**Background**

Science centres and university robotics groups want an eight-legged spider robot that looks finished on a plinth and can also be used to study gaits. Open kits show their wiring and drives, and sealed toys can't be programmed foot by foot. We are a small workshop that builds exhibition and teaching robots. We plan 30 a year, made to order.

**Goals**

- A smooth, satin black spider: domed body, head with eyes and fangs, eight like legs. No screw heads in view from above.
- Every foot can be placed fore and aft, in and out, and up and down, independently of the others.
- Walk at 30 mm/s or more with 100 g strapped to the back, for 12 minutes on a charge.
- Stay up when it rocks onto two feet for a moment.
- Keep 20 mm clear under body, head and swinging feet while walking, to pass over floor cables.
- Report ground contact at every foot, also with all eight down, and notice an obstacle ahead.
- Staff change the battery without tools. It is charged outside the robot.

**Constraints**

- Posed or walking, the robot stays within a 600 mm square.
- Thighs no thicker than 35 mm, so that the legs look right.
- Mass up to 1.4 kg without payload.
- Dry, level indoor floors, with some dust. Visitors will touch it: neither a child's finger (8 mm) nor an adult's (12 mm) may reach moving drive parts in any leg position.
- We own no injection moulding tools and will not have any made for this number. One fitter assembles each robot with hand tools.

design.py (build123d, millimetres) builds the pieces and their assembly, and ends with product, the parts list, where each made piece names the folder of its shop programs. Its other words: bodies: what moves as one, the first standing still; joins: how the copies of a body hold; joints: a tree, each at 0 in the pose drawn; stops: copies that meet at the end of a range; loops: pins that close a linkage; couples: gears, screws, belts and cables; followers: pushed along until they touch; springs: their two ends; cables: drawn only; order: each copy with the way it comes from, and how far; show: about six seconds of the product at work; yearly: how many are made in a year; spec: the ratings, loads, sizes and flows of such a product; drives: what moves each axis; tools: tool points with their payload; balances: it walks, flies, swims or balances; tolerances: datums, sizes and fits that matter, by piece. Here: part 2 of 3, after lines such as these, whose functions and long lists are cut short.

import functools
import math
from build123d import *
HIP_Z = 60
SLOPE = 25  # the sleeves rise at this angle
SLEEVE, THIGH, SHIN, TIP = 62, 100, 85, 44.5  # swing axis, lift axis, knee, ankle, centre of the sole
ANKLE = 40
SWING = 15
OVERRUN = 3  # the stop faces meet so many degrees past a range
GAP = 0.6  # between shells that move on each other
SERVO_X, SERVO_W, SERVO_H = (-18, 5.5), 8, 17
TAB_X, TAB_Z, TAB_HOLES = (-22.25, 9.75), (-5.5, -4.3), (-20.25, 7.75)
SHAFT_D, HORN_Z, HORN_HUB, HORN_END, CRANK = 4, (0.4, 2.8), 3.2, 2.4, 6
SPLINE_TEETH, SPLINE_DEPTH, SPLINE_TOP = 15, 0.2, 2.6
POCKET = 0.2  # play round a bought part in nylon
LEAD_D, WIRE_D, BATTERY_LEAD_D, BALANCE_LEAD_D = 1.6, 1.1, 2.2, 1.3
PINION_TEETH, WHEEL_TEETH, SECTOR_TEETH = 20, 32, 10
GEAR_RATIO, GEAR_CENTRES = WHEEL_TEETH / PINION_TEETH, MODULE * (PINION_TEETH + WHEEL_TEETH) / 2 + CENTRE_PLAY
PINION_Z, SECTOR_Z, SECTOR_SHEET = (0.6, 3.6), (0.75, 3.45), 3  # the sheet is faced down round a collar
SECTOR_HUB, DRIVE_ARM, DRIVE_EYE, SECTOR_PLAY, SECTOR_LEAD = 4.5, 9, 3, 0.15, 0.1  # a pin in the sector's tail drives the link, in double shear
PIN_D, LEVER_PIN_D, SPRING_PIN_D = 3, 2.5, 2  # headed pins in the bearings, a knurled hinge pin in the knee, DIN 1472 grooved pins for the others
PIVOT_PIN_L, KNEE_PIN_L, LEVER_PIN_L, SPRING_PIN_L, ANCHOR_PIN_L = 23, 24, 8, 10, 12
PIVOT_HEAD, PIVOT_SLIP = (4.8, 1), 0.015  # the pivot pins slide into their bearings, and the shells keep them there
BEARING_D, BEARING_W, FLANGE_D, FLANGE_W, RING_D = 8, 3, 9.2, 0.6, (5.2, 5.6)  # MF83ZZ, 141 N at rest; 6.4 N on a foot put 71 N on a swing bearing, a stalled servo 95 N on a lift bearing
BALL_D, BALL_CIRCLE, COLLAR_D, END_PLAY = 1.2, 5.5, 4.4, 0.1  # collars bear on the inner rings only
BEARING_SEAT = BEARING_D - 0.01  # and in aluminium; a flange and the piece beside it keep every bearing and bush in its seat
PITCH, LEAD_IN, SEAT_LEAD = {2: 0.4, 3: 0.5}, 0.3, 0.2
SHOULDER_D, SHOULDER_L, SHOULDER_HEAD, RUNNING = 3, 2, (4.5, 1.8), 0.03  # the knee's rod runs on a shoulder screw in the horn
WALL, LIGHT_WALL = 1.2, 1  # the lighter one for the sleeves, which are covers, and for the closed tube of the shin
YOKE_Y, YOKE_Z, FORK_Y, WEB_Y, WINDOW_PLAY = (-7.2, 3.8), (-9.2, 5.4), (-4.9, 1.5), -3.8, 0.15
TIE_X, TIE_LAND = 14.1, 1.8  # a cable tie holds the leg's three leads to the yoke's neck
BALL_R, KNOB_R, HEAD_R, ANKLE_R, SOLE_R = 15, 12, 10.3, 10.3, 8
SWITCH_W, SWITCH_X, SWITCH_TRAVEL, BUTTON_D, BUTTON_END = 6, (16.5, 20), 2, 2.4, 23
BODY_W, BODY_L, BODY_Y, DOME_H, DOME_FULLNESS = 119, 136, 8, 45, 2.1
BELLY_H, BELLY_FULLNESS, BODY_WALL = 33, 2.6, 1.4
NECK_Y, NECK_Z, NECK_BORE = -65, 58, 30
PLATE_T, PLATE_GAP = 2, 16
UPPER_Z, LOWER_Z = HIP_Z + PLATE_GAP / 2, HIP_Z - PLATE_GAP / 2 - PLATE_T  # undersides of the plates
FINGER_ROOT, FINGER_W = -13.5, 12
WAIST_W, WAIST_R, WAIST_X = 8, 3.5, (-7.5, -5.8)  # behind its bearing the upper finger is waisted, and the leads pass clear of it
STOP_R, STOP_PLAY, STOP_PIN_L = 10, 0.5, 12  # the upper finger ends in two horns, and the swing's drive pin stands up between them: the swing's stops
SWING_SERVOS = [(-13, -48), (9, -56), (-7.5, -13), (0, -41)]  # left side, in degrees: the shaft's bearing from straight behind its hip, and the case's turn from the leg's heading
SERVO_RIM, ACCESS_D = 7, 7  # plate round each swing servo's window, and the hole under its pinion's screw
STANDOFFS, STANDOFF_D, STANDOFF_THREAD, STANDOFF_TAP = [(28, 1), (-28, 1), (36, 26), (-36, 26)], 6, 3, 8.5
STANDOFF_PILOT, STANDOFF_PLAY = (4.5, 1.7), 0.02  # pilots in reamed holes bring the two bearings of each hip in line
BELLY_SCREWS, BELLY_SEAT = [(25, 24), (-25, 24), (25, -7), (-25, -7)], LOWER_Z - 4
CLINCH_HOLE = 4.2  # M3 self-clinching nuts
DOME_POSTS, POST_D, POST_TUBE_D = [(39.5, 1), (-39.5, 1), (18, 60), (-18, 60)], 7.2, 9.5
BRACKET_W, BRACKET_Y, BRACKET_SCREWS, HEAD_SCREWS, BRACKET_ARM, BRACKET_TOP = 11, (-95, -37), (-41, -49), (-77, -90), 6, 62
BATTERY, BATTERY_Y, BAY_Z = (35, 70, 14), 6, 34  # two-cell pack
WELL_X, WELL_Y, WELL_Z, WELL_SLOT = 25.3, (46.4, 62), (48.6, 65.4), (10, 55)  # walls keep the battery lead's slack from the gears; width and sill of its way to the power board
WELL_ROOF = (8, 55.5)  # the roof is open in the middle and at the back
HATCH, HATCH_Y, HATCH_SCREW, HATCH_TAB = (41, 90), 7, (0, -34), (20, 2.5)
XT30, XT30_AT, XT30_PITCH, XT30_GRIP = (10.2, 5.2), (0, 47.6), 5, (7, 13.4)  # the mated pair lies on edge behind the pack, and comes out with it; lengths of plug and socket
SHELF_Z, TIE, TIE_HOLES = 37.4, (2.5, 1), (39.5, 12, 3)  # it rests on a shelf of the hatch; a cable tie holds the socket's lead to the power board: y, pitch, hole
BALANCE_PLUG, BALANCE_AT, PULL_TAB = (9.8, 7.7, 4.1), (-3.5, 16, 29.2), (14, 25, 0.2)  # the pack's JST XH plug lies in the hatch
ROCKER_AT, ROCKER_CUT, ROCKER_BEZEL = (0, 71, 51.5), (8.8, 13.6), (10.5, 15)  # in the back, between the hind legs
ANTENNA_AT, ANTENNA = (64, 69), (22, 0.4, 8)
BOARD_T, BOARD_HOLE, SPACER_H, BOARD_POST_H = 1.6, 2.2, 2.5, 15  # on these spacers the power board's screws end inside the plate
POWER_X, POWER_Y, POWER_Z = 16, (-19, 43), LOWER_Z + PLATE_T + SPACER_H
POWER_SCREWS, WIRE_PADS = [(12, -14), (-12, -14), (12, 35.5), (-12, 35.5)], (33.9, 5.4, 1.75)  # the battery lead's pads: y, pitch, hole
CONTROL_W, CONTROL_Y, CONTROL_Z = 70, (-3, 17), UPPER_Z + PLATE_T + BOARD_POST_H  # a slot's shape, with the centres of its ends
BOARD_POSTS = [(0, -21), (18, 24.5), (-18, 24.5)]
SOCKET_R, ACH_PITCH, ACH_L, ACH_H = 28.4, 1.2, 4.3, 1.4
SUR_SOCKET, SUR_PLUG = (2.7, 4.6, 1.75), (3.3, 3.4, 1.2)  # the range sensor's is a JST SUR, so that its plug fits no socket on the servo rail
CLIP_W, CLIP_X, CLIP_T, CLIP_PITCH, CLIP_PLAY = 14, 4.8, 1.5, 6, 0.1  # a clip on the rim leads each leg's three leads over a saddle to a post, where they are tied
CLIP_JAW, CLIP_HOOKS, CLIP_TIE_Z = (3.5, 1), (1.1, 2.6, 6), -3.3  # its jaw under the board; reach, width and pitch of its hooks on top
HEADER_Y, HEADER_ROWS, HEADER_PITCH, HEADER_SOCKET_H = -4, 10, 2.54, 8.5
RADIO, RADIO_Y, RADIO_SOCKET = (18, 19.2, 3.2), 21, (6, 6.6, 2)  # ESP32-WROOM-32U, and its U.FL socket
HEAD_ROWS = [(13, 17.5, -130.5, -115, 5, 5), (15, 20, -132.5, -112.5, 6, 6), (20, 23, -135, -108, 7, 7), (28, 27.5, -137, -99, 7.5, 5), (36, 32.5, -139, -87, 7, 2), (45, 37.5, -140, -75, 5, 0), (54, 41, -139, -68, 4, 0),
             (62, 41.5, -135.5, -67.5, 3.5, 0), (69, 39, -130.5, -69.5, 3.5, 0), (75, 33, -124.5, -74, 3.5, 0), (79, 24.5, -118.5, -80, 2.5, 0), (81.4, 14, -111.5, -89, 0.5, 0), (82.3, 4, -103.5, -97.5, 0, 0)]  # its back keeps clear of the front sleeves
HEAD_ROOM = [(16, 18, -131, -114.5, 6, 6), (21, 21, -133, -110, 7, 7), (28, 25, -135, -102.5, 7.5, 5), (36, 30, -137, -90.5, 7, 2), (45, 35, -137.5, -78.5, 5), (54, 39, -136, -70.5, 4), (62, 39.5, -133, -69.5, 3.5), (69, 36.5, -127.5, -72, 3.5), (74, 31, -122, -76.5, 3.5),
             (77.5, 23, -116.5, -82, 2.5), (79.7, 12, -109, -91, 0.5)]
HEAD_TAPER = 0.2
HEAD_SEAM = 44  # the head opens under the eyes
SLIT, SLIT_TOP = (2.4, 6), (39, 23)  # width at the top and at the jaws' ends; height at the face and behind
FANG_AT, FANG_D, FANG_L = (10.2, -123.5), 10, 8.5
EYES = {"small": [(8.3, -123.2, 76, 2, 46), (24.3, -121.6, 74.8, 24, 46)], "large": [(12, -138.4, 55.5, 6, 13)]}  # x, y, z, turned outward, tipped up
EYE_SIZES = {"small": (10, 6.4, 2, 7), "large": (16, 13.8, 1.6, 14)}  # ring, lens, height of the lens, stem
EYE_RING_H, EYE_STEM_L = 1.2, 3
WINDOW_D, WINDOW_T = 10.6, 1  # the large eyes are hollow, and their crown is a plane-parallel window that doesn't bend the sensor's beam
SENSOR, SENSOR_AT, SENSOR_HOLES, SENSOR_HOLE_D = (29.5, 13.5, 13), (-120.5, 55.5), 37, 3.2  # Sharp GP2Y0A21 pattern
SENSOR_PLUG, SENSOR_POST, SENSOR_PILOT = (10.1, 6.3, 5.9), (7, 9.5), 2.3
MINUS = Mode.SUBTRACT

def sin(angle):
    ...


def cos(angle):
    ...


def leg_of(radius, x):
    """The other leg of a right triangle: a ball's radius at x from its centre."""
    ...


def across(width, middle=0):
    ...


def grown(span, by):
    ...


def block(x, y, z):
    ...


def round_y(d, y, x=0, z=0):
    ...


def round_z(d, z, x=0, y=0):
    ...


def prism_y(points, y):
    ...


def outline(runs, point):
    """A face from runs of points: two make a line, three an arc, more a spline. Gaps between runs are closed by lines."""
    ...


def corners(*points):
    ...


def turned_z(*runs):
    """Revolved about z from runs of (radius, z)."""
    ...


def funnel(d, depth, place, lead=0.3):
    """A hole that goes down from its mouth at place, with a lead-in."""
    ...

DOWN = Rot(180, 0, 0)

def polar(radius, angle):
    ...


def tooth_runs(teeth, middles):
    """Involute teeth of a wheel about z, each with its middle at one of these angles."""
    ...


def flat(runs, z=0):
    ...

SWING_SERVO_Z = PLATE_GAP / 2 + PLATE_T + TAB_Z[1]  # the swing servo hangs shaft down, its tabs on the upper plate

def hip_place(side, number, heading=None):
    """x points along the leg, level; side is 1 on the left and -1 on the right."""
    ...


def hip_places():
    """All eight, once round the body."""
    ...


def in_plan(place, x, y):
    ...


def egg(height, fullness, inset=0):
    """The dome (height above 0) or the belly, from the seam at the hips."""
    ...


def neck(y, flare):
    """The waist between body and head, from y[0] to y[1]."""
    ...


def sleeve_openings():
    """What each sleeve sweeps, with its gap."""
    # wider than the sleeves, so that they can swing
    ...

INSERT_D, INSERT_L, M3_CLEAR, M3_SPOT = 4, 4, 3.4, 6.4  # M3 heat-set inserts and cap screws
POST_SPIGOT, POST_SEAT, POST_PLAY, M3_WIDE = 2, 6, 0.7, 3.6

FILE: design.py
def body_half(height, fullness, keeps, z, flare):
    """A hollow half of the body with its share of the neck; keeps are its posts and walls."""
    with BuildPart() as room:
        add(egg(height, fullness, BODY_WALL))
        add(keeps, mode=MINUS)
    with BuildPart() as half:
        add(egg(height, fullness))
        add(neck((NECK_Y, -30), flare) & block((-40, 40), (-100, 0), z))
        add(room.part, mode=MINUS)
        add(round_y(NECK_BORE, (-80, -50), 0, NECK_Z), mode=MINUS)
        for opening in sleeve_openings():
            add(opening - [round_z(POST_TUBE_D, (20, 120), x, y) for x, y in DOME_POSTS[:2]], mode=MINUS)
    return max(half.solids(), key=lambda s: s.volume)


def make_dome():
    with BuildPart() as dome:
        add(body_half(DOME_H, DOME_FULLNESS, [round_z(POST_D, (50, 120), x, y) for x, y in DOME_POSTS], (HIP_Z, 100), "dome"))
        for x, y in DOME_POSTS:
            add(Pos(x, y, HIP_Z) * turned_z(*corners((0, 0), (POST_D / 2, 0), (POST_D / 2, 0.4 - POST_SPIGOT), (POST_D / 2 - 0.4, -POST_SPIGOT), (0, -POST_SPIGOT))))
            add(round_z(INSERT_D, (HIP_Z - POST_SPIGOT, HIP_Z - POST_SPIGOT + INSERT_L + 1.5), x, y), mode=MINUS)
    return dome.part


def hatch_prism(play, z):
    with BuildSketch(mode=Mode.PRIVATE) as shape:
        RectangleRounded(HATCH[0] + 2 * play, HATCH[1] + 2 * play, 12 + play)
    return Solid.extrude(shape.sketch.face().moved(Pos(0, HATCH_Y, z[0])), (0, 0, z[1] - z[0]))


BAY_X, BAY_Y = across(BATTERY[0] + 1), across(BATTERY[1] + 1, BATTERY_Y)
HATCH_BOSS, HATCH_SEAT, LEDGE_Z = 8, BAY_Z + 3, BAY_Z + 1.5  # the hatch's screw boss meets the belly at HATCH_SEAT; its tab lies over the ledge
HATCH_END = HATCH_Y + HATCH[1] / 2
NAIL_NOTCH = (14, 3.5, -18)  # diameter, depth, y


def lead_well():
    """Walls round the slack of the battery's lead, from the belly's skin to over the swing gears."""
    (front, back), (sill, top), (open_x, eaves) = WELL_Y, WELL_Z, WELL_ROOF
    with BuildPart(mode=Mode.PRIVATE) as well:
        add(block(across(2 * (WELL_X + WALL)), (front - WALL, back), (20, top + WALL)))
        add([block(across(2 * WELL_X), (front, 90), (20, top)), block(across(2 * WELL_X), (0, 90), (20, sill)), block(across(2 * WELL_X), (eaves, 90), (20, 90)),
             block(across(2 * open_x), (front, 90), (20, 90)), block(across(WELL_SLOT[0]), (0, 90), (WELL_SLOT[1], 90))], mode=MINUS)
        add(block((-40, 40), (0, 90), (20, HIP_Z - 5)) - egg(-BELLY_H, BELLY_FULLNESS, BODY_WALL / 2), mode=MINUS)
    return well.part


def make_belly():
    _, rocker_y, rocker_z = ROCKER_AT
    top, housing = LOWER_Z - 4, across(ROCKER_BEZEL[0] + 5, rocker_z)
    keeps = [*(round_z(POST_TUBE_D, (20, 70), x, y) for x, y in DOME_POSTS), *(round_z(POST_TUBE_D, (20, LOWER_Z), x, y) for x, y in BELLY_SCREWS),
             hatch_prism(1.8, (20, LEDGE_Z)), block(grown(BAY_X, 1.4), grown(BAY_Y, 1.4), (20, top)), round_z(HATCH_BOSS + 2.5, (20, top - 2), *HATCH_SCREW),
             block(across(ROCKER_BEZEL[1] + 5), (rocker_y - 1.5, 90), housing)]
    with BuildPart() as belly:
        add(body_half(-BELLY_H, BELLY_FULLNESS, keeps, (0, HIP_Z), "belly"))
        add(block(across(ROCKER_BEZEL[1] + 5), (ANTENNA_AT[0], rocker_y), (housing[1] - 1.5, housing[1])))  # shelf and wall for the antenna
        add(block(across(ANTENNA[0] + 2), (ANTENNA_AT[0], ANTENNA_AT[0] + 1.6), (housing[1] - 1.5, ANTENNA_AT[1] + ANTENNA[2] / 2 + 1)))
        add(lead_well())
        add(hatch_prism(0.25, (20, BAY_Z)), mode=MINUS)
        add(block(BAY_X, BAY_Y, (20, HIP_Z)), mode=MINUS)
        corner_stops = [block(x, (0, BAY_Y[1] + 1.4), (BAY_Z, top + 1)) for x in ((-30, BAY_X[0] + 2.8), (BAY_X[1] - 2.8, 30))]
        add((hatch_prism(0.25, (20, top + 1)) & block(BAY_X, (0, 90), (20, HIP_Z))) - corner_stops, mode=MINUS)  # pocket for the battery's plug and socket
        add(round_z(HATCH_BOSS + POST_PLAY, (20, HATCH_SEAT), *HATCH_SCREW), mode=MINUS)
        add(round_z(INSERT_D, (20, top), *HATCH_SCREW), mode=MINUS)
        add(block(across(ROCKER_BEZEL[1] + 2), (rocker_y, 90), across(ROCKER_BEZEL[0] + 2, rocker_z)), mode=MINUS)
        add(block(across(ROCKER_CUT[1]), (rocker_y - 5, 90), across(ROCKER_CUT[0], rocker_z)), mode=MINUS)
        for x, y in DOME_POSTS:
            add(round_z(POST_D + POST_PLAY, (HIP_Z - POST_SPIGOT, 70), x, y), mode=MINUS)
        for points, seat in ((DOME_POSTS, HIP_Z - POST_SEAT), (BELLY_SCREWS, BELLY_SEAT)):
            for x, y in points:
                add(round_z(M3_WIDE, (20, HIP_Z), x, y), mode=MINUS)
                add(round_z(M3_SPOT, (20, seat), x, y), mode=MINUS)
    return belly.part


def make_battery_hatch():
    """Hooked in by its tab and held by one thumb screw; the foam over the pack lifts it when that is undone."""
    (notch_d, notch_depth, notch_y), shelf = NAIL_NOTCH, across(XT30[1] + 1, XT30_AT[1])
    ribs = [block(across(1.6, x), (-60, 60), (20, BAY_Z)) for x in (-11, 11)]
    pad = block(across(BALANCE_PLUG[0] + 1, BALANCE_AT[0]), across(BALANCE_PLUG[1] + 1, BALANCE_AT[1]), (20, BALANCE_AT[2]))
    with BuildPart() as pocket:
        add(hatch_prism(-1.6, (20, BAY_Z)) & egg(-BELLY_H, BELLY_FULLNESS, BODY_WALL))
        add([*ribs, pad, round_z(POST_TUBE_D, (20, BAY_Z), *HATCH_SCREW), block(across(HATCH_TAB[0]), (XT30_AT[1], 90), (20, BAY_Z))], mode=MINUS)
    with BuildPart() as hatch:
        add(hatch_prism(0, (20, BAY_Z)) & egg(-BELLY_H, BELLY_FULLNESS))
        add(pocket.part, mode=MINUS)
        add(block(across(HATCH_TAB[0]), (XT30_AT[1], HATCH_END), (BAY_Z, SHELF_Z)))
        add(block(across(HATCH_TAB[0]), (shelf[0] + 2, HATCH_END + HATCH_TAB[1]), (LEDGE_Z + 0.2, SHELF_Z)))
        add(round_z(HATCH_BOSS, (BAY_Z - 0.5, HATCH_SEAT), *HATCH_SCREW))
        add(round_z(M3_WIDE, (20, HIP_Z), *HATCH_SCREW), mode=MINUS)
        add(round_z(M3_SPOT + 0.2, (20, BAY_Z), *HATCH_SCREW), mode=MINUS)
        add(round_z(notch_d, (20, HIP_Z), HATCH[0] / 2 + notch_d / 2 - notch_depth, notch_y), mode=MINUS)
    return hatch.part


def head_section(z, half, front, back, groove=0, cleft=0):
    """Egg-shaped in plan, fuller at the face, with the groove between the lobes."""
    turns = [0, 3, 7, 13, 22, 35, 50, 70, 90, 115, 140, 160, 172, 180]
    turns += [360 - t for t in reversed(turns[1:-1])]
    points = []
    for t in turns:
        x = half * sin(t) * (1 + HEAD_TAPER * cos(t)) / math.hypot(1, HEAD_TAPER)
        reach = (back - front) / 2 * cos(t) * (1 + 0.2 * sin(t) ** 2 * max(cos(t), 0))
        notch = (groove if cos(t) > 0 else cleft) * cos(t) * math.exp(-((math.hypot(x, 1) - 1) / 3))
        points.append(Vector(x, (front + back) / 2 - reach + notch, z))
    points = points[13:] + points[:13]
    return Wire([Edge.make_spline(points, periodic=True, parameters=[(t - 180) % 360 for t in turns[13:] + turns[:13]] + [360])])


def eye_places(kind):
    """z points out of the face."""
    return [Pos(side * x, y, z) * Rot(0, 0, side * out) * Rot(90 - up, 0, 0) for x, y, z, out, up in EYES[kind] for side in (1, -1)]


def jaw_slit(wall=0):
    top, foot, low = SLIT[0] / 2 + wall, SLIT[1] / 2 + wall, HEAD_ROWS[0][0] - 1
    return Solid.make_loft([Wire.make_polygon([(-foot, y, low), (foot, y, low), (top, y, z - 1 + wall), (0, y, z + wall), (-top, y, z - 1 + wall)]) for y, z in zip((-142, -96), SLIT_TOP)], ruled=True)


def head_posts(low, high=None):
    """For the range sensor's lugs, and for the screws through the neck bracket."""
    return [*(block(across(SENSOR_POST[0], x), (SENSOR_AT[0], SENSOR_AT[0] + SENSOR_POST[1]), (low, high or SENSOR_AT[1] + SENSOR_POST[0] / 2)) for x in across(SENSOR_HOLES)),
            *(round_z(POST_TUBE_D, (low, high or BRACKET_TOP - BRACKET_ARM), 0, y) for y in HEAD_SCREWS)]


@functools.cache
def head_shell():
    with BuildPart() as room:
        add(Solid.make_loft([head_section(*row) for row in HEAD_ROOM]))
        add(round_y(NECK_BORE, (-90, NECK_Y + 1), 0, NECK_Z) & block((-20, 20), (-90, 0), (HEAD_SEAM + 2, 90)))
        add([round_z(2 * INSERT_D, (BRACKET_TOP, 90), 0, y) for y in HEAD_SCREWS], mode=MINUS)
        add([jaw_slit(BODY_WALL), *head_posts(0, HEAD_SEAM - 1)], mode=MINUS)
        add(block(across(BODY_WALL), (-150, SENSOR_AT[0] + SENSOR_PLUG[1] - SENSOR[1] - GAP), (HEAD_SEAM + 1, 90)), mode=MINUS)  # baffle between the sensor's lamp and its receiver
    with BuildPart() as shell:
        add(Solid.make_loft([head_section(*row) for row in HEAD_ROWS]))
        add(neck((-100, NECK_Y), "dome"))
        add(room.part, mode=MINUS)
    return shell.part


def make_upper_head():
    with BuildPart() as head:
        add(head_shell())
        split(bisect_by=Plane.XY.offset(HEAD_SEAM), keep=Keep.TOP)
        for kind, (ring, _, _, stem) in EYE_SIZES.items():
            for place in eye_places(kind):
                add(place * round_z(ring, (-EYE_STEM_L - 0.5, 0)))
                add(place * round_z(ring + 0.4, (0, 4)), mode=MINUS)
                add(place * round_z(stem, (-10, 1)), mode=MINUS)
        for y in HEAD_SCREWS:
            add(round_z(INSERT_D, (BRACKET_TOP, BRACKET_TOP + INSERT_L + 2), 0, y), mode=MINUS)
        add(round_z(POST_TUBE_D + 0.5, (HEAD_SEAM, HEAD_SEAM + 8), 0, HEAD_SCREWS[0]), mode=MINUS)
    return head.part


HEAD_SEAT = BRACKET_TOP - BRACKET_ARM - 2


def make_lower_head():
    """With the jaws and fangs, and the posts for the range sensor."""
    fang = turned_z([(0, 1)], [(FANG_D / 2, 1), (FANG_D / 2 - 0.3, -2), (FANG_D / 2 - 1.3, -5), (1.8, 0.8 - FANG_L)], [(1.8, 0.8 - FANG_L), (0.98, 0.2 - FANG_L), (0, -FANG_L)])
    with BuildPart() as head:
        add(head_shell())
        split(bisect_by=Plane.XY.offset(HEAD_SEAM), keep=Keep.BOTTOM)
        add(jaw_slit(), mode=MINUS)
        add(head_posts(HEAD_SEAM - 1))
        for side in (1, -1):
            add(Pos(side * FANG_AT[0], FANG_AT[1], HEAD_ROWS[0][0]) * fang)
            add(round_y(SENSOR_PILOT, (SENSOR_AT[0], SENSOR_AT[0] + SENSOR_POST[1]), side * SENSOR_HOLES / 2, SENSOR_AT[1]), mode=MINUS)
        for y in HEAD_SCREWS:
            add(round_z(M3_CLEAR, (20, 70), 0, y), mode=MINUS)
            add(round_z(M3_SPOT, (20, HEAD_SEAT), 0, y), mode=MINUS)
    return head.part


def eye_runs(kind):
    """(radius, z): the lens, the ring round it and the stem."""
    ring, lens, height, stem = EYE_SIZES[kind]
    crown, start = EYE_RING_H + height, WINDOW_D / 2 if kind == "large" else 0
    reach = lens / 2 - start
    ball = (reach**2 + height**2) / (2 * height)
    dome = [(start + r, crown - ball + leg_of(ball, r)) for r in (0, reach / 2, reach)]
    return [*corners((0, crown)), dome, *corners((ring / 2 - 0.4, EYE_RING_H), (ring / 2, EYE_RING_H - 0.4), (ring / 2, 0), (stem / 2 - POCKET, 0), (stem / 2 - POCKET, -EYE_STEM_L), (0, -EYE_STEM_L))]


WINDOW_Z = EYE_RING_H + EYE_SIZES["large"][2] - WINDOW_T


def make_eye(kind):
    with BuildPart() as eye:
        add(turned_z(*eye_runs(kind)))
        if kind == "large":
            add(round_z(WINDOW_D, (-EYE_STEM_L, WINDOW_Z)), mode=MINUS)
    return eye.part


def make_neck_bracket():
    bottom = UPPER_Z - PLATE_GAP
    with BuildPart() as bracket:
        with BuildSketch(Plane.YZ):
            Polygon((BRACKET_Y[1], UPPER_Z), (TONGUE_Y, UPPER_Z), (NECK_Y - 5, BRACKET_TOP), (BRACKET_Y[0], BRACKET_TOP), (BRACKET_Y[0], BRACKET_TOP - BRACKET_ARM), (NECK_Y - 5, BRACKET_TOP - BRACKET_ARM),
                    (TONGUE_Y - 2, bottom), (BRACKET_Y[1], bottom), align=None)
        extrude(amount=BRACKET_W / 2, both=True)
        chamfer(bracket.edges().filter_by(Axis.Z), 1)
        with Locations(*((0, y, UPPER_Z) for y in BRACKET_SCREWS + HEAD_SCREWS)):
            Hole(M3_CLEAR / 2)
    return bracket.part


# ---- Chassis: two plates with a finger and a bearing in each hip
TONGUE_Y, TONGUE_W = BRACKET_SCREWS[1] - 5, 12


def swing_servo_place(side, number):
    bearing, turn = SWING_SERVOS[number]
    return hip_place(side, number) * Rot(0, 0, side * bearing) * Pos(-GEAR_CENTRES, 0, SWING_SERVO_Z) * Rot(0, 0, side * (turn - bearing)) * DOWN


def swing_servo_places():
    return [swing_servo_place(side, number) for side in (1, -1) for number in range(4)]


def plan(place, x=0):
    """A point on the x axis of a level place, and its heading, on the floor."""
    (x0, y0), (x1, y1) = in_plan(place, x, 0), in_plan(place, x + 1, 0)
    return Pos(x0, y0) * Rot(0, 0, math.degrees(math.atan2(y1 - y0, x1 - x0)))


def stop_horns():
    """The upper finger's end, about its bearing: the notch's flanks meet the drive pin just past the swing's range."""
    with BuildSketch(mode=Mode.PRIVATE) as notch:
        Polygon(*(polar(r, side * (SWING + OVERRUN)) for r, side in ((DRIVE_ARM - STOP_PLAY, -1), (2 * STOP_R, -1), (2 * STOP_R, 1), (DRIVE_ARM - STOP_PLAY, 1))), align=None)
        offset(amount=LEVER_PIN_D / 2)
    with BuildSketch(mode=Mode.PRIVATE) as horns:
        Rectangle(2 * STOP_R, FINGER_W, align=(Align.MIN, Align.CENTER))
        Circle(STOP_R, mode=Mode.INTERSECT)
        add(notch.sketch, mode=MINUS)
    return horns.sketch


def plate_blank(upper):
    """The core, eight round-ended fingers, the tongue for the neck bracket and room for the dome's posts; in the upper plate, the swing's stops and windows for the servos and the stacking header."""
    roots = [in_plan(place, FINGER_ROOT, y) for place in hip_places() for y in across(FINGER_W)]
    servos = [plan(place, sum(SERVO_X) / 2) for place in swing_servo_places()]
    with BuildSketch(mode=Mode.PRIVATE) as plate:
        Polygon(*roots, (-TONGUE_W / 2, roots[0][1]), (-TONGUE_W / 2, TONGUE_Y), (TONGUE_W / 2, TONGUE_Y), (TONGUE_W / 2, roots[0][1]), align=None)
        with Locations(*(plan(place, FINGER_ROOT / 2) for place in hip_places())):
            SlotCenterToCenter(-FINGER_ROOT, FINGER_W)
        with Locations(*STANDOFFS):
            Circle(STANDOFF_D / 2 + 1.5)
        if upper:
            with Locations(*(plan(place) for place in hip_places())):
                add(stop_horns())
            with Locations(*servos):
                SlotOverall(TAB_X[1] - TAB_X[0] + 2, 2 * SERVO_RIM)
            with Locations(*servos):
                Rectangle(SERVO_X[1] - SERVO_X[0] + 0.3, SERVO_W + 0.3, mode=MINUS)
            with Locations(*(plan(place * Pos(0, y), sum(WAIST_X) / 2) for place in hip_places() for y in across(WAIST_W + 2 * WAIST_R))):
                SlotCenterToCenter(WAIST_X[1] - WAIST_X[0], 2 * WAIST_R, mode=MINUS)
            with Locations((0, HEADER_Y)):
                RectangleRounded(2 * HEADER_PITCH + 2, HEADER_ROWS * HEADER_PITCH + 2, 1, mode=MINUS)
        with Locations(*DOME_POSTS[:2]):
            Circle(POST_TUBE_D / 2 + 1.5, mode=MINUS)
    return plate.sketch


def plate_holes(upper):
    """(x, y, diameter, finish): tapped holes are at their thread's size; drilled ones take the clinch nuts."""
    holes = [(x, y, STANDOFF_PILOT[0], "ream") for x, y in STANDOFFS] + [(*in_plan(place, 0, 0), BEARING_SEAT, "ream") for place in hip_places()]
    if upper:
        return holes + [(0, y, M3_CLEAR, "cut") for y in BRACKET_SCREWS] + [(x, y, 2, "tap") for x, y in (*(in_plan(place, x, 0) for place in swing_servo_places() for x in TAB_HOLES), *BOARD_POSTS)]
    return (holes + [(x, y, CLINCH_HOLE, "drill") for x, y in (*BELLY_SCREWS, *((0, y) for y in BRACKET_SCREWS))] + [(x, y, 2, "tap") for x, y in POWER_SCREWS]
            + [(*in_plan(place, 0, 0), ACCESS_D, "cut") for place in swing_servo_places()])


def chassis_plate(upper):
    """Reamed holes are countersunk on the side that faces the other plate."""
    with BuildPart() as plate:
        extrude(plate_blank(upper), amount=PLATE_T, dir=(0, 0, 1))
        add([funnel(d, PLATE_T, Pos(x, y, 0) * DOWN if upper else Pos(x, y, PLATE_T), SEAT_LEAD) if finish == "ream" else round_z(d, (0, PLATE_T), x, y) for x, y, d, finish in plate_holes(upper)], mode=MINUS)
    return plate.part


def make_upper_plate():
    return chassis_plate(True)


def make_lower_plate():
    return chassis_plate(False)


def standoff_end():
    """(radius, depth under the end face): the pilot with its chamfer, and the shoulder."""
    pilot, length = (STANDOFF_PILOT[0] - STANDOFF_PLAY) / 2, STANDOFF_PILOT[1]
    return [(pilot - 0.2, 0), (pilot, 0.2), (pilot, length), (STANDOFF_D / 2, length)]


STANDOFF_Z = grown((0, PLATE_GAP), STANDOFF_PILOT[1])


def make_standoff():
    """Drilled through, and tapped M3 from both ends."""
    bottom, top = STANDOFF_Z
    with BuildPart() as standoff:
        with BuildSketch(Plane.XZ):
            Polygon((0, bottom), *((r, bottom + z) for r, z in standoff_end()), *((r, top - z) for r, z in reversed(standoff_end())), (0, top), align=None)
        revolve(axis=Axis.Z)
        add(round_z(STANDOFF_THREAD - PITCH[STANDOFF_THREAD], STANDOFF_Z), mode=MINUS)
        add([round_z(STANDOFF_THREAD, z) for z in ((bottom, bottom + STANDOFF_TAP), (top - STANDOFF_TAP, top))], mode=MINUS)
    return standoff.part


def make_power_board():
    with BuildPart() as board:
        with BuildSketch():
            with Locations((0, sum(POWER_Y) / 2)):
                RectangleRounded(2 * POWER_X, POWER_Y[1] - POWER_Y[0], 3)
        extrude(amount=BOARD_T)
        with Locations(*((x, y, BOARD_T) for x, y in POWER_SCREWS)):
            Hole(BOARD_HOLE / 2)
        for y, pitch, d in (WIRE_PADS, TIE_HOLES):
            with Locations(*((x, y, BOARD_T) for x in across(pitch))):
                Hole(d / 2)
    return board.part


def make_control_board():
    with BuildPart() as board:
        with BuildSketch():
            with Locations((0, sum(CONTROL_Y) / 2)):
                SlotCenterToCenter(CONTROL_Y[1] - CONTROL_Y[0], CONTROL_W, rotation=90)
        extrude(amount=BOARD_T)
        with Locations(*((x, y, BOARD_T) for x, y in BOARD_POSTS)):
            Hole(BOARD_HOLE / 2)
    return board.part


def make_lead_clip():
    """Pushed on the control board's rim, and bonded. x runs outward from the board's edge, z up from its underside."""
    (reach, jaw), (hook, hook_w, pitch), back, foot = CLIP_JAW, CLIP_HOOKS, CLIP_X - CLIP_T, CLIP_TIE_Z - TIE[0] / 2 - CLIP_PLAY
    top, saddle = BOARD_T + CLIP_PLAY, [(CLIP_PLAY + x, CLIP_TIE_Z + z) for x, z in (polar(CLIP_X - CLIP_PLAY, angle) for angle in (0, 45, 90))]
    post = corners((back - jaw, -jaw), (back, -2 * jaw), (back, foot), (back - GAP, foot), (back - GAP, foot - jaw), (CLIP_X - jaw, foot - jaw), (CLIP_X, foot + LEAD_IN))
    with BuildPart() as clip:
        extrude(outline([*corners((-reach, 0), (-reach, -jaw)), *post, saddle, [(CLIP_PLAY, 0)]], lambda x, z: (x, 0, z)), amount=CLIP_W / 2, both=True)
        add(round_y(CLIP_T, across(hook_w), CLIP_X + LEAD_D - WIRE_D - CLIP_T / 2, CLIP_TIE_Z))  # brings the switch's thin lead up to the tie
        for y in across(pitch):
            add(prism_y([(CLIP_PLAY, 0), (CLIP_T, 0), (CLIP_T, top + jaw), (-hook, top + jaw), (-hook, top + LEAD_IN), (LEAD_IN - hook, top), (CLIP_PLAY, top)], across(hook_w, y)))
    return clip.part


# ---- Bought parts
def make_servo():
    with BuildPart() as case:
        add(block(SERVO_X, across(SERVO_W), (-SERVO_H, 0)))
        chamfer(case.edges().filter_by(Axis.X).group_by(Axis.Z)[0], 0.8)
        add(block(TAB_X, across(SERVO_W), TAB_Z))
        add([round_z(2.1, TAB_Z, x) for x in TAB_HOLES], mode=MINUS)
        add(round_z(SHAFT_D + 0.06, (-5, 0)), mode=MINUS)
    return case.part

def make_servo_output():
    """The splined shaft with its aluminium horn and flush horn screw."""
    lean = math.degrees(math.acos((HORN_HUB - HORN_END) / CRANK))
    (hub_x, hub_y), (end_x, end_y) = polar(HORN_HUB, lean), polar(HORN_END, lean)
    horn = flat([[(hub_x, hub_y), (-HORN_HUB, 0), (hub_x, -hub_y)], [(CRANK + end_x, -end_y), (CRANK + HORN_END, 0), (CRANK + end_x, end_y)]], HORN_Z[0])
    with BuildPart() as output:
        add(round_z(SHAFT_D, (-5, HORN_Z[0])))
        extrude(horn, amount=HORN_Z[1] - HORN_Z[0], dir=(0, 0, 1))
        add(round_z(2, HORN_Z, CRANK), mode=MINUS)
        add(block(across(2.4), across(0.6), (HORN_Z[1] - 0.6, HORN_Z[1])), mode=MINUS)
    return output.part


def spline(z):
    teeth = flat(corners(*(polar(SHAFT_D / 2 - SPLINE_DEPTH * (k % 2), 180 * k / SPLINE_TEETH) for k in range(2 * SPLINE_TEETH))), z[0])
    return Solid.extrude(teeth, (0, 0, z[1] - z[0]))


def make_servo_shaft():
    """The bare splined shaft, tapped M2."""
    with BuildPart() as shaft:
        add([round_z(SHAFT_D, (-5, HORN_Z[0])), spline((HORN_Z[0], SPLINE_TOP))])
        add(round_z(2, (SPLINE_TOP - 4.5, SPLINE_TOP)), mode=MINUS)
    return shaft.part


def make_pinion():
    """Its web lies on the end of the spline, under the screw."""
    with BuildPart() as pinion:
        extrude(flat(tooth_runs(PINION_TEETH, [360 * k / PINION_TEETH for k in range(PINION_TEETH)]), PINION_Z[0]), amount=PINION_Z[1] - PINION_Z[0], dir=(0, 0, 1))
        add([spline((PINION_Z[0], SPLINE_TOP)), round_z(2.2, PINION_Z)], mode=MINUS)
    return pinion.part


def tube(bore, outside, z):
    with BuildPart() as part:
        add(round_z(outside, z))
        add(round_z(bore, z), mode=MINUS)
    return part.part


def ball_row(play):
    return Pos(0, 0, FLANGE_W - BEARING_W / 2) * Solid.make_torus(BALL_CIRCLE / 2, BALL_D / 2 + play)


def make_outer_ring():
    """With its shields and balls; the flange stands on z = 0."""
    with BuildPart() as ring:
        add(tube(RING_D[1], BEARING_D, (FLANGE_W - BEARING_W, 0)))
        add([tube(RING_D[1], FLANGE_D, (0, FLANGE_W)), ball_row(0)])
    return ring.part


def make_inner_ring():
    with BuildPart() as ring:
        add(tube(PIN_D, RING_D[0], (FLANGE_W - BEARING_W, FLANGE_W)))
        add(ball_row(RUNNING), mode=MINUS)
    return ring.part


def make_dowel(d, length):
    with BuildPart() as pin:
        add(round_z(d, (0, length)))
        chamfer(pin.edges().filter_by(GeomType.CIRCLE), d / 10)
    return pin.part


def make_grooved_pin(d, length):
    """Three grooves swell the half that goes in last, at z = 0."""
    with BuildPart() as pin:
        add(make_dowel(d, length))
        add([Rot(0, 0, turn) * prism_y([(d / 2, 0), (0.35 * d, 0), (d / 2, length / 2)], across(d / 10)) for turn in (0, 120, 240)], mode=MINUS)
    return pin.part


def make_hinge_pin():
    """Straight-knurled over the 3 mm that go in last, at z = 0."""
    with BuildPart() as pin:
        add(make_dowel(PIN_D, KNEE_PIN_L))
        add([Rot(0, 0, turn) * block((PIN_D / 2 - 0.1, PIN_D), across(0.2), (0, 3)) for turn in range(0, 360, 45)], mode=MINUS)
    return pin.part


def make_pivot_pin():
    """The head stands on z = 0."""
    r, (head_d, head_h) = (PIN_D - PIVOT_SLIP) / 2, PIVOT_HEAD
    with BuildPart() as pin:
        add(turned_z(*corners((0, -PIVOT_PIN_L), (r - 0.4, -PIVOT_PIN_L), (r, 0.8 - PIVOT_PIN_L), (r, 0), (head_d / 2, 0), (head_d / 2, head_h), (0, head_h))))
    return pin.part


def make_screw(d, length, head, height, drive, point=0):
    """drive: the hexagon socket's size, or 0 for a pan head with a cross recess."""
    tip, crown = (point, 0.8 * d) if point else (0.12 * d, 0.12 * d), (0.05 * head, 0.1 * height) if drive else (0.17 * head, 0.45 * height)
    with BuildPart() as screw:
        add(turned_z(*corners((0, -length), (d / 2 - tip[0], -length), (d / 2, tip[1] - length), (d / 2, 0), (head / 2, 0), (head / 2, height - crown[1]), (head / 2 - crown[0], height), (0, height))))
        with BuildSketch(Plane.XY.offset(height)):
            if drive:
                RegularPolygon(drive / 2, 6, major_radius=False)
            else:
                Rectangle(0.5 * head, 0.12 * head)
                Rectangle(0.12 * head, 0.5 * head)
        extrude(amount=-0.55 * height, mode=MINUS)
    return screw.part


def tapping_screw(length, d=2):
    return make_screw(d, length, 1.9 * d, 0.83 * d, 0, 0.4 * d)


def cap_screw(length):
    return make_screw(3, length, 5.5, 3, 2.5)


def button_screw(length):
    with BuildPart() as screw:
        add(turned_z(*corners((0, -length), (1.15, -length), (1.5, 0.36 - length), (1.5, 0), (2.85, 0)), [(2.85, 0.25), (2.25, 1.05), (1.15, 1.65)], [(0, 1.65)]))
        with BuildSketch(Plane.XY.offset(1.65)):
            RegularPolygon(1, 6, major_radius=False)
        extrude(amount=-1, mode=MINUS)
    return screw.part


SHOULDER_THREAD, THUMB_THREAD = HORN_Z[1] - HORN_Z[0], 8


def make_shoulder_screw():
    """The shoulder stands on z = 0."""
    with BuildPart() as screw:
        add(make_screw(2, SHOULDER_L + SHOULDER_THREAD, *SHOULDER_HEAD, 1.5).moved(Pos(0, 0, SHOULDER_L)))
        add(round_z(SHOULDER_D - RUNNING, (0, SHOULDER_L)))
    return screw.part


def make_thumb_screw():
    """DIN 464 M3."""
    with BuildPart() as screw:
        add(turned_z(*corners((0, -THUMB_THREAD), (1.15, -THUMB_THREAD), (1.5, 0.36 - THUMB_THREAD), (1.5, 0), (3, 0), (3, 5), (6, 5), (6, 7.2), (5.7, 7.5), (0, 7.5))))
        with BuildSketch(Plane.XY.offset(5)):
            with PolarLocations(6, 24):
                Rectangle(0.5, 0.5, rotation=45)
        extrude(amount=2.5, mode=MINUS)
    return screw.part


def pan_screw(length):
    return make_screw(2, length, 4, 1.6, 0)


def make_insert():
    return tube(3, INSERT_D, (-INSERT_L, 0))


def make_clinch_nut():
    with BuildPart() as nut:
        add([tube(3, 6.3, (0, 1.5)), tube(3, CLINCH_HOLE, (-0.9, 0))])
    return nut.part


def make_foot_switch():
    with BuildPart() as switch:
        add(block(across(SWITCH_W), across(SWITCH_W), SWITCH_X))
        add(round_z(BUTTON_D + 0.1, (SWITCH_X[0] + 0.5, SWITCH_X[1])), mode=MINUS)
    return switch.part


def make_foot_switch_button():
    return round_z(BUTTON_D, (SWITCH_X[0] + 0.5 + SWITCH_TRAVEL, BUTTON_END))


POST_THREAD = 4


def make_board_post():
    with BuildPart() as post:
        with BuildSketch():
            RegularPolygon(1.75, 6, major_radius=False)
        extrude(amount=BOARD_POST_H)
        add(round_z(2, (-POST_THREAD, 0)))
        add(round_z(2, (BOARD_POST_H - POST_THREAD, BOARD_POST_H)), mode=MINUS)
    return post.part


PLUG_GRIP, ACH_TAIL, ACH_LEAD_Z = 0.03, 0.5, 1


def ach_body(ways, grip):
    """The plug, which is pressed into its socket from above; one corner is cut off as a key. The mouth is at x = 0, facing +x."""
    half = (ACH_PITCH * ways + 0.6 + grip) / 2
    body = flat(corners((0.5 - ACH_L, -half), (-0.5, -half), (-0.5, half), (1.1 - ACH_L, half), (0.5 - ACH_L, half - 0.6)), 0.3)
    return [Solid.extrude(body, (0, 0, ACH_H - 0.3)), block((-0.5, ACH_TAIL), across(ACH_PITCH * ways - 0.2), (0.6, ACH_H))]


def make_ach_socket(ways):
    with BuildPart() as socket:
        add(block((-ACH_L, 0), across(ACH_PITCH * ways + 1.8), (0, ACH_H)))
        add(ach_body(ways, 0), mode=MINUS)
    return socket.part


def make_ach_plug(ways):
    with BuildPart() as plug:
        add(ach_body(ways, PLUG_GRIP))
    return plug.part


def sur_body(grip):
    """The plug, which is pushed into its socket from the rim; its lead leaves it where the others' do."""
    length, width, height = SUR_PLUG
    return block((ACH_TAIL - length, ACH_TAIL), across(width + grip), across(height, SUR_SOCKET[2] / 2))


def make_sur_socket():
    length, width, height = SUR_SOCKET
    with BuildPart() as socket:
        add(block(across(length, -ACH_L / 2), across(width), (0, height)))
        add(sur_body(0), mode=MINUS)
    return socket.part


def make_sur_plug():
    with BuildPart() as plug:
        add(sur_body(PLUG_GRIP))
    return plug.part


def xt30_nose(grip):
    """The plug's keyed nose, and its room in the socket. The pair lies along x, on edge on z = 0, and meets at x = 0."""
    y, (low, high) = (XT30[1] - 1.4 + grip) / 2, across(XT30[0] - 1.6, XT30[0] / 2)
    return Solid.extrude(outline(corners((-y, low), (y, low), (y, high - 1), (y - 1, high), (1 - y, high), (-y, high - 1)), lambda y, z: (0, y, z)), (5.5, 0, 0))


def make_battery_socket():
    with BuildPart() as socket:
        add(block((0, XT30_GRIP[1]), across(XT30[1]), (0, XT30[0])))
        add(xt30_nose(0), mode=MINUS)
    return socket.part


def make_battery_plug():
    with BuildPart() as plug:
        add([block((-XT30_GRIP[0], 0), across(XT30[1]), (0, XT30[0])), xt30_nose(PLUG_GRIP)])
    return plug.part


def make_balance_plug():
    width, length, height = BALANCE_PLUG
    with BuildPart() as plug:
        add(block(across(width), across(length), (0, height)))
        add([block(across(1.2, x), (-length, 0), across(1.2, height / 2)) for x in (-2.5, 0, 2.5)], mode=MINUS)
    return plug.part


def tie_band(x, z, head=0):
    """A cable tie drawn up round this rectangle, with its head on top, so far from the middle."""
    width, band = TIE
    with BuildPart() as tie:
        add(block(grown(x, band), across(width), grown(z, band)))
        fillet(tie.edges().filter_by(Axis.Y), band)
        add(block(across(4.4, sum(x) / 2 + head), across(4.4), (z[1] + band, z[1] + 4)))
        add(block(x, across(width), z), mode=MINUS)
    return tie.part


def make_cable_tie():
    """Round the battery's lead and the power board, whose underside is z = 0."""
    return tie_band(across(TIE_HOLES[1] - 2 * leg_of(TIE_HOLES[2] / 2, TIE[0] / 2) + 0.1), (0, BOARD_T + BATTERY_LEAD_D))


def make_yoke_tie():
    """Round the yoke's neck and the leads beside it; z is the yoke's y."""
    return tie_band((YOKE_Z[0], TIE_LAND), (WEB_Y - LEAD_D - POCKET, YOKE_Y[1]))


def make_clip_tie():
    """Round a lead clip's post and the three leads on it; z points to the board, and the head lies under it."""
    return tie_band(across(CLIP_W), (-CLIP_X - LEAD_D - POCKET, CLIP_T - CLIP_X), CLIP_W / 2 - 2.2)


def header_block(z):
    return block(across(2 * HEADER_PITCH), across(HEADER_ROWS * HEADER_PITCH), z)


def make_radio_module():
    """Its own small board, the shield, and the antenna socket in the shield's cut corner."""
    (width, length, height), (x, y, z) = RADIO, RADIO_SOCKET
    with BuildPart() as module:
        add(block(across(width), across(length), (0, 0.8)))
        add(block(across(width - 2.2), across(length - 1.6), (0.8, height)))
        add(block((x - 2.6, width), (y - 2.6, length), (0.8, height)), mode=MINUS)
        add(round_z(2, (0.8, z), x, y))
    return module.part


def make_battery():
    """With its pull tab, folded back under the front end."""
    (width, length, film), front = PULL_TAB, -BATTERY[1] / 2 + 2
    with BuildPart() as pack:
        Box(*BATTERY, align=(Align.CENTER, Align.CENTER, Align.MIN))
        fillet(pack.edges().filter_by(Axis.Y), 2.5)
        add([block(across(width), (front, front + 2), (-1.2, 0)), block(across(width), (front, front + length), (-1.2, film - 1.2))])
    return pack.part


def make_power_switch():
    """The bezel lies on z = 0, the body goes down through the panel."""
    with BuildPart() as switch:
        add(block(across(ROCKER_BEZEL[0]), across(ROCKER_BEZEL[1]), (0, 1.5)))
        add(block(across(ROCKER_CUT[0] - 0.2), across(ROCKER_CUT[1] - 2.6), (-7.5, 0)))
        edge = ROCKER_CUT[1] / 2 - 0.05
        for turn in (90, -90):  # snap arms
            add(Rot(0, 0, turn) * prism_y([(edge - 1.5, -7.5), (edge - 0.7, -7.5), (edge + 0.45, -1.9), (edge + 0.45, -1.5), (edge, -1.5), (edge, -0.3), (edge - 0.5, -0.3), (edge - 0.5, -3), (edge - 1.2, -6.5), (edge - 1.5, -6.5)], across(4)))
        add(Rot(0, 0, 90) * prism_y([(-5, 1.5), (5, 1.5), (5, 2), (-5, 4)], across(6.5)))
        add([block(across(3), across(0.6, y), (-11, -7.5)) for y in (-2.5, 2.5)])
    return switch.part


def make_range_sensor():
    """Looks along -y, with its connector on top; the lugs' backs lie on y = 0."""
    (width, depth, height), (plug_w, back, plug_h) = SENSOR, SENSOR_PLUG
    with BuildPart() as sensor:
        add(block(across(width), (back - depth, back), across(height)))
        add(block(across(plug_w), (0, back), (0, height / 2 + plug_h)))
        with BuildSketch(Plane.XZ):
            SlotCenterToCenter(SENSOR_HOLES, 7.5)
        extrude(amount=1.5)
        for side in (1, -1):
            add(round_y(SENSOR_HOLE_D, (-2, 1), side * SENSOR_HOLES / 2), mode=MINUS)
            add(round_y(7, (back - depth - 1, 0), side * 10))
    return sensor.part


# ---- Where every copy goes, what it moves with, and the order in which it is fitted
PLACES, BODIES = {}, {"body": []}
JOINS, JOINTS, LOOPS, COUPLES, STOPS, FOLLOWERS, SPRINGS, DRIVES, CABLES = [], [], [], [], [], [], [], [], []
ORIGIN = Location()
SERVO_RATED, SERVO_STALL, SERVO_SPEED, EFFICIENCY = 0.16, 0.52, 650, 0.97  # N m and degrees a second; rated is what it holds without a rest
# It walks with the body raised and the feet drawn in: a lift servo then holds 0.07 to 0.11 N m on the floor, with payload, and 0.1 in the air.
# That is 1.3 W, which warms servo and yoke by about 30 K in one charge.
WALK_R, WALK_RISE, WALK_LIFT, STEP = 140, 20, (36, 110), 22  # from swing axis to foot; lift and knee of a foot in the air; a foot moves STEP to each side of its middle
CORES = {LEAD_D: 3, WIRE_D: 2, BALANCE_LEAD_D: 3}


def fit(piece, place, body="body"):
    PLACES.setdefault(piece, []).append(place)
    BODIES.setdefault(body, []).append(name := f"{piece}-{len(PLACES[piece])}")
    return name


def spot(place, x=0, y=0, z=0):
    return [round(v, 4) for v in (place * Pos(x, y, z)).position]


def way(place, x=0, y=0, z=1):
    return [round(v, 6) for v in ((place * Pos(x, y, z)).position - place.position).normalized()]


def put(copies, place=ORIGIN, direction=(0, 0, 1), travel=30):
    return {"put": [copies] if isinstance(copies, str) else list(copies), "from": way(place, *direction), "travel": travel}


def lead_in(copy, place, *moves):
    """By several straight moves, listed from its place outward."""
    return {"put": [copy], "path": [[round(b - a, 4) for a, b in zip(spot(place), spot(place, *move))] for move in moves]}


def group(name, steps, place=ORIGIN, direction=(0, 0, 1), travel=60):
    """Steps that are done aside, and the step that brings them in."""
    return [{"group": name, "steps": steps}, put("@" + name, place, direction, travel)]


def join(a, b, how):
    JOINS.append([a, b, how])


def hinge(name, on, moves, place, axis=(0, 0, 1), **more):
    JOINTS.append({"name": name, "type": "hinge", "on": on, "moves": moves, "at": spot(place), "axis": way(place, *axis), **more})


def cable(d, *stations, finish="black rubber"):
    """Stations are (body, place, point) or (body, place, point, direction); without one, it heads from the last station to the next."""
    points = [Vector(spot(s[1], *s[2])) for s in stations]
    through = []
    for k, s in enumerate(stations):
        heading = way(s[1], *s[3]) if len(s) > 3 else [round(v, 4) for v in ((points[k] - points[k - 1]).normalized() + (points[k + 1] - points[k]).normalized()).normalized()]
        through.append([s[0], list(points[k]), heading])
    CABLES.append({"d": d, "cores": CORES.get(d, 1), "finish": finish, "through": through})


def fit_servo(place, body, screw, under):
    """Returns the case and its two screws, whose heads lie on the tabs or under them."""
    return fit("Servo", place, body), [fit(screw, place * (Pos(x, 0, TAB_Z[0]) * DOWN if under else Pos(x, 0, TAB_Z[1])), body) for x in TAB_HOLES]


def fit_bearing(place, seat, seat_body, pin_body):
    outer, inner = fit("Bearing outer ring", place, seat_body), fit("Bearing inner ring", place, pin_body)
    join(outer, seat, "press")
    return outer, inner


def fit_gears(joint, servo, wheel, on, moves, axis):
    """wheel: the place on the joint's axis, level with the servo's top and facing like it, whose x points to the drive pin. Returns shaft, pinion, its screw and sector."""
    centre, rotor = (wheel.inverse() * servo).position, f"{joint} pinion"
    mesh = math.degrees(math.atan2(-centre.Y, -centre.X))
    place = wheel * Rot(0, 0, mesh) * Pos(-GEAR_CENTRES, 0, 0) * Rot(0, 0, mesh * GEAR_RATIO)
    shaft, pinion, screw = fit("Servo shaft", place, rotor), fit("Pinion", place, rotor), fit("Pinion screw, thread lock", place * Pos(0, 0, PINION_Z[1]), rotor)
    sector = fit("Sector", wheel * Pos(0, 0, SECTOR_Z[1]) * DOWN, moves)
    JOINTS.append({"name": rotor, "type": "hinge", "on": on, "moves": rotor, "at": spot(place), "axis": axis})
    COUPLES.append({"follows": rotor, "drive": joint, "ratio": -GEAR_RATIO, "between": [pinion, sector]})
    return shaft, pinion, screw, sector


SHANK = math.hypot(SHIN + TIP * cos(ANKLE), TIP * sin(ANKLE))  # from the knee straight to the centre of the sole
SHANK_LEAD = math.degrees(math.asin(TIP * sin(ANKLE) / SHANK))
STANCE_DROP = HIP_Z + SLEEVE * sin(SLOPE) - SOLE_R  # from the lift axis down to it


def standing_knee(lift):
    """The bend at which the sole touches the floor."""
    return lift + math.degrees(math.asin((STANCE_DROP + THIGH * sin(lift)) / SHANK)) - SHANK_LEAD


def lift_and_knee(radius, drop):
    """The angles at which the sole touches the floor so far from the swing axis."""
    out = radius - SLEEVE * cos(SLOPE)
    reach = math.hypot(out, drop)
    return (math.degrees(math.acos((THIGH**2 + reach**2 - SHANK**2) / (2 * THIGH * reach)) - math.atan2(drop, out)),
            math.degrees(math.acos((reach**2 - THIGH**2 - SHANK**2) / (2 * THIGH * SHANK))) - SHANK_LEAD)


CONTROL = Pos(0, 0, CONTROL_Z)
QUARTER = math.pi / 2 * SOCKET_R
REAR_STATION = 2 * QUARTER + CONTROL_Y[1] - CONTROL_Y[0]
RIM_X = 1.65  # from a socket's mouth to the board's edge
BEND = 3.4  # a lead's tightest radius, in diameters


def rim_socket(station):
    """On the control board, so far round its rim to the left; x points out of the mouth."""
    along = min(max(abs(station) - QUARTER, 0), CONTROL_Y[1] - CONTROL_Y[0])
    angle = math.copysign(math.degrees((abs(station) - along) / SOCKET_R), station)
    return CONTROL * Pos(0, CONTROL_Y[0] + along, BOARD_T) * Rot(0, 0, angle - 90) * Pos(CONTROL_W / 2 - RIM_X, 0, 0)


SOCKETS = {}  # by the name of what is plugged in: the kind of socket and its place


def plug_in(name, kind, station, d, *stations, y=0, **more):
    """A lead that ends in its own plug; it comes round the board's rim from its last station."""
    SOCKETS[name] = kind, (socket := rim_socket(station))
    last = (socket.inverse() * stations[-1][1] * Pos(*stations[-1][2])).position
    down, r = Vector(0, last.Y - y, min(last.Z, -abs(last.Y - y))).normalized(), BEND * max(d, LEAD_D)
    cable(d, *stations, ("body", socket, (ACH_TAIL + r, y + r * down.Y, ACH_LEAD_Z + r * down.Z), tuple(-down)), ("body", socket, (ACH_TAIL, y, ACH_LEAD_Z), (-1, 0, 0)), **more)


# The swing servos' leads, on the left side, between the cases to the control board's rim
SWING_LEADS = [[(8.6, -6, 77.5), (4.9, -7.5, 73), (5.7, -32.6, 74.4)], [(20.4, 8.2, 77.5), (34.9, 6.2, 71.4)], [(7.4, 17.2, 76.5), (10.9, 22.4, 71.9), (28, 19.3, 73.4)], [(1.8, 38.1, 76.4), (3.4, 52.8, 72.5)]]
# A leg's three leads: the height in the yoke's tie, then point and direction beside the hub, in the hip's frame
HIP_LEADS = {"lift": (-2, (1.5, -9.2, 0.7), (-0.9, -0.5, 0.2)), "foot": (-0.55, (2.3, -7.7, 3.4), (-0.8, -0.4, 0.1)), "knee": (0.9, (2.3, -7.3, 5), (-0.7, -0.5, 0.3))}
BOWS = {  # and those of their slack bows, in the frame of the chassis's finger
    "left 1": [((-9, -9.9, 12.5), (-0.5, 1.1, 0.6)), ((-12.9, -3.3, 13.9), (-0.5, 1.2, -0.1)), ((-11.4, -1.6, 13.6), (-0.2, 1.1, -0.1))],
    "left 2": [((-7.8, -10.2, 13), (-0.1, 0.9, 0.7)), ((-10.1, -7.8, 13.8), (0, 1, 0.4)), ((-11.5, -2.8, 13), (-0.3, 0.9, -0.1))],
    "left 3": [((-9.1, -9.3, 12.7), (-0.6, 0.7, 0.4)), ((-12.3, -4.6, 13.1), (-0.7, 1, -0.1)), ((-10.8, -3.6, 13.8), (-0.3, 0.9, 0))],
    "left 4": [((-9.6, -8, 13.4), (-0.7, 1.2, 0.3)), ((-10.3, -9, 17), (-0.7, 1, 0.2)), ((-12.4, -4.6, 13.4), (-0.2, 1, 0.2))],
    "right 1": [((-5.4, -14.4, 16), (0.2, -0.3, 0.9)), ((-6.1, -10.5, 13.9), (0, 0.2, 1)), ((-6.7, -6.5, 13), (-0.2, 0.5, 0.9))],
    "right 2": [((-6.6, -11.1, 15.1), (0, 0.4, 1)), ((-8, -7.9, 14.6), (0.2, 0.8, 0.7)), ((-8.9, -4.2, 13), (-0.1, 0.9, 0.5))],
    "right 3": [((-8, -11.9, 17.1), (-0.3, 0.4, 0.9)), ((-8.8, -8.6, 15.4), (0, 0.6, 0.8)), ((-11.2, -4.2, 14), (-0.3, 1, 0.5))],
    "right 4": [((-12.4, -17.7, 17.7), (-1.2, 0.2, 1.2)), ((-11.4, -13.1, 15.4), (-0.3, 0.3, 0.9)), ((-10.9, -8.8, 14.1), (-0.3, 0.6, 0.9))],
}
BATTERY_LOOPS = {-1: [(21, 48.7, 50.3), (17.9, 51.3, 61.2), (8.4, 54.4, 63.9), (1.4, 52.2, 63)], 1: [(22, 48.5, 45.9), (23.2, 50.7, 56.7), (18.1, 54.8, 61.5), (6.5, 54.3, 61.4)]}  # the two wires from the battery's socket, in their well
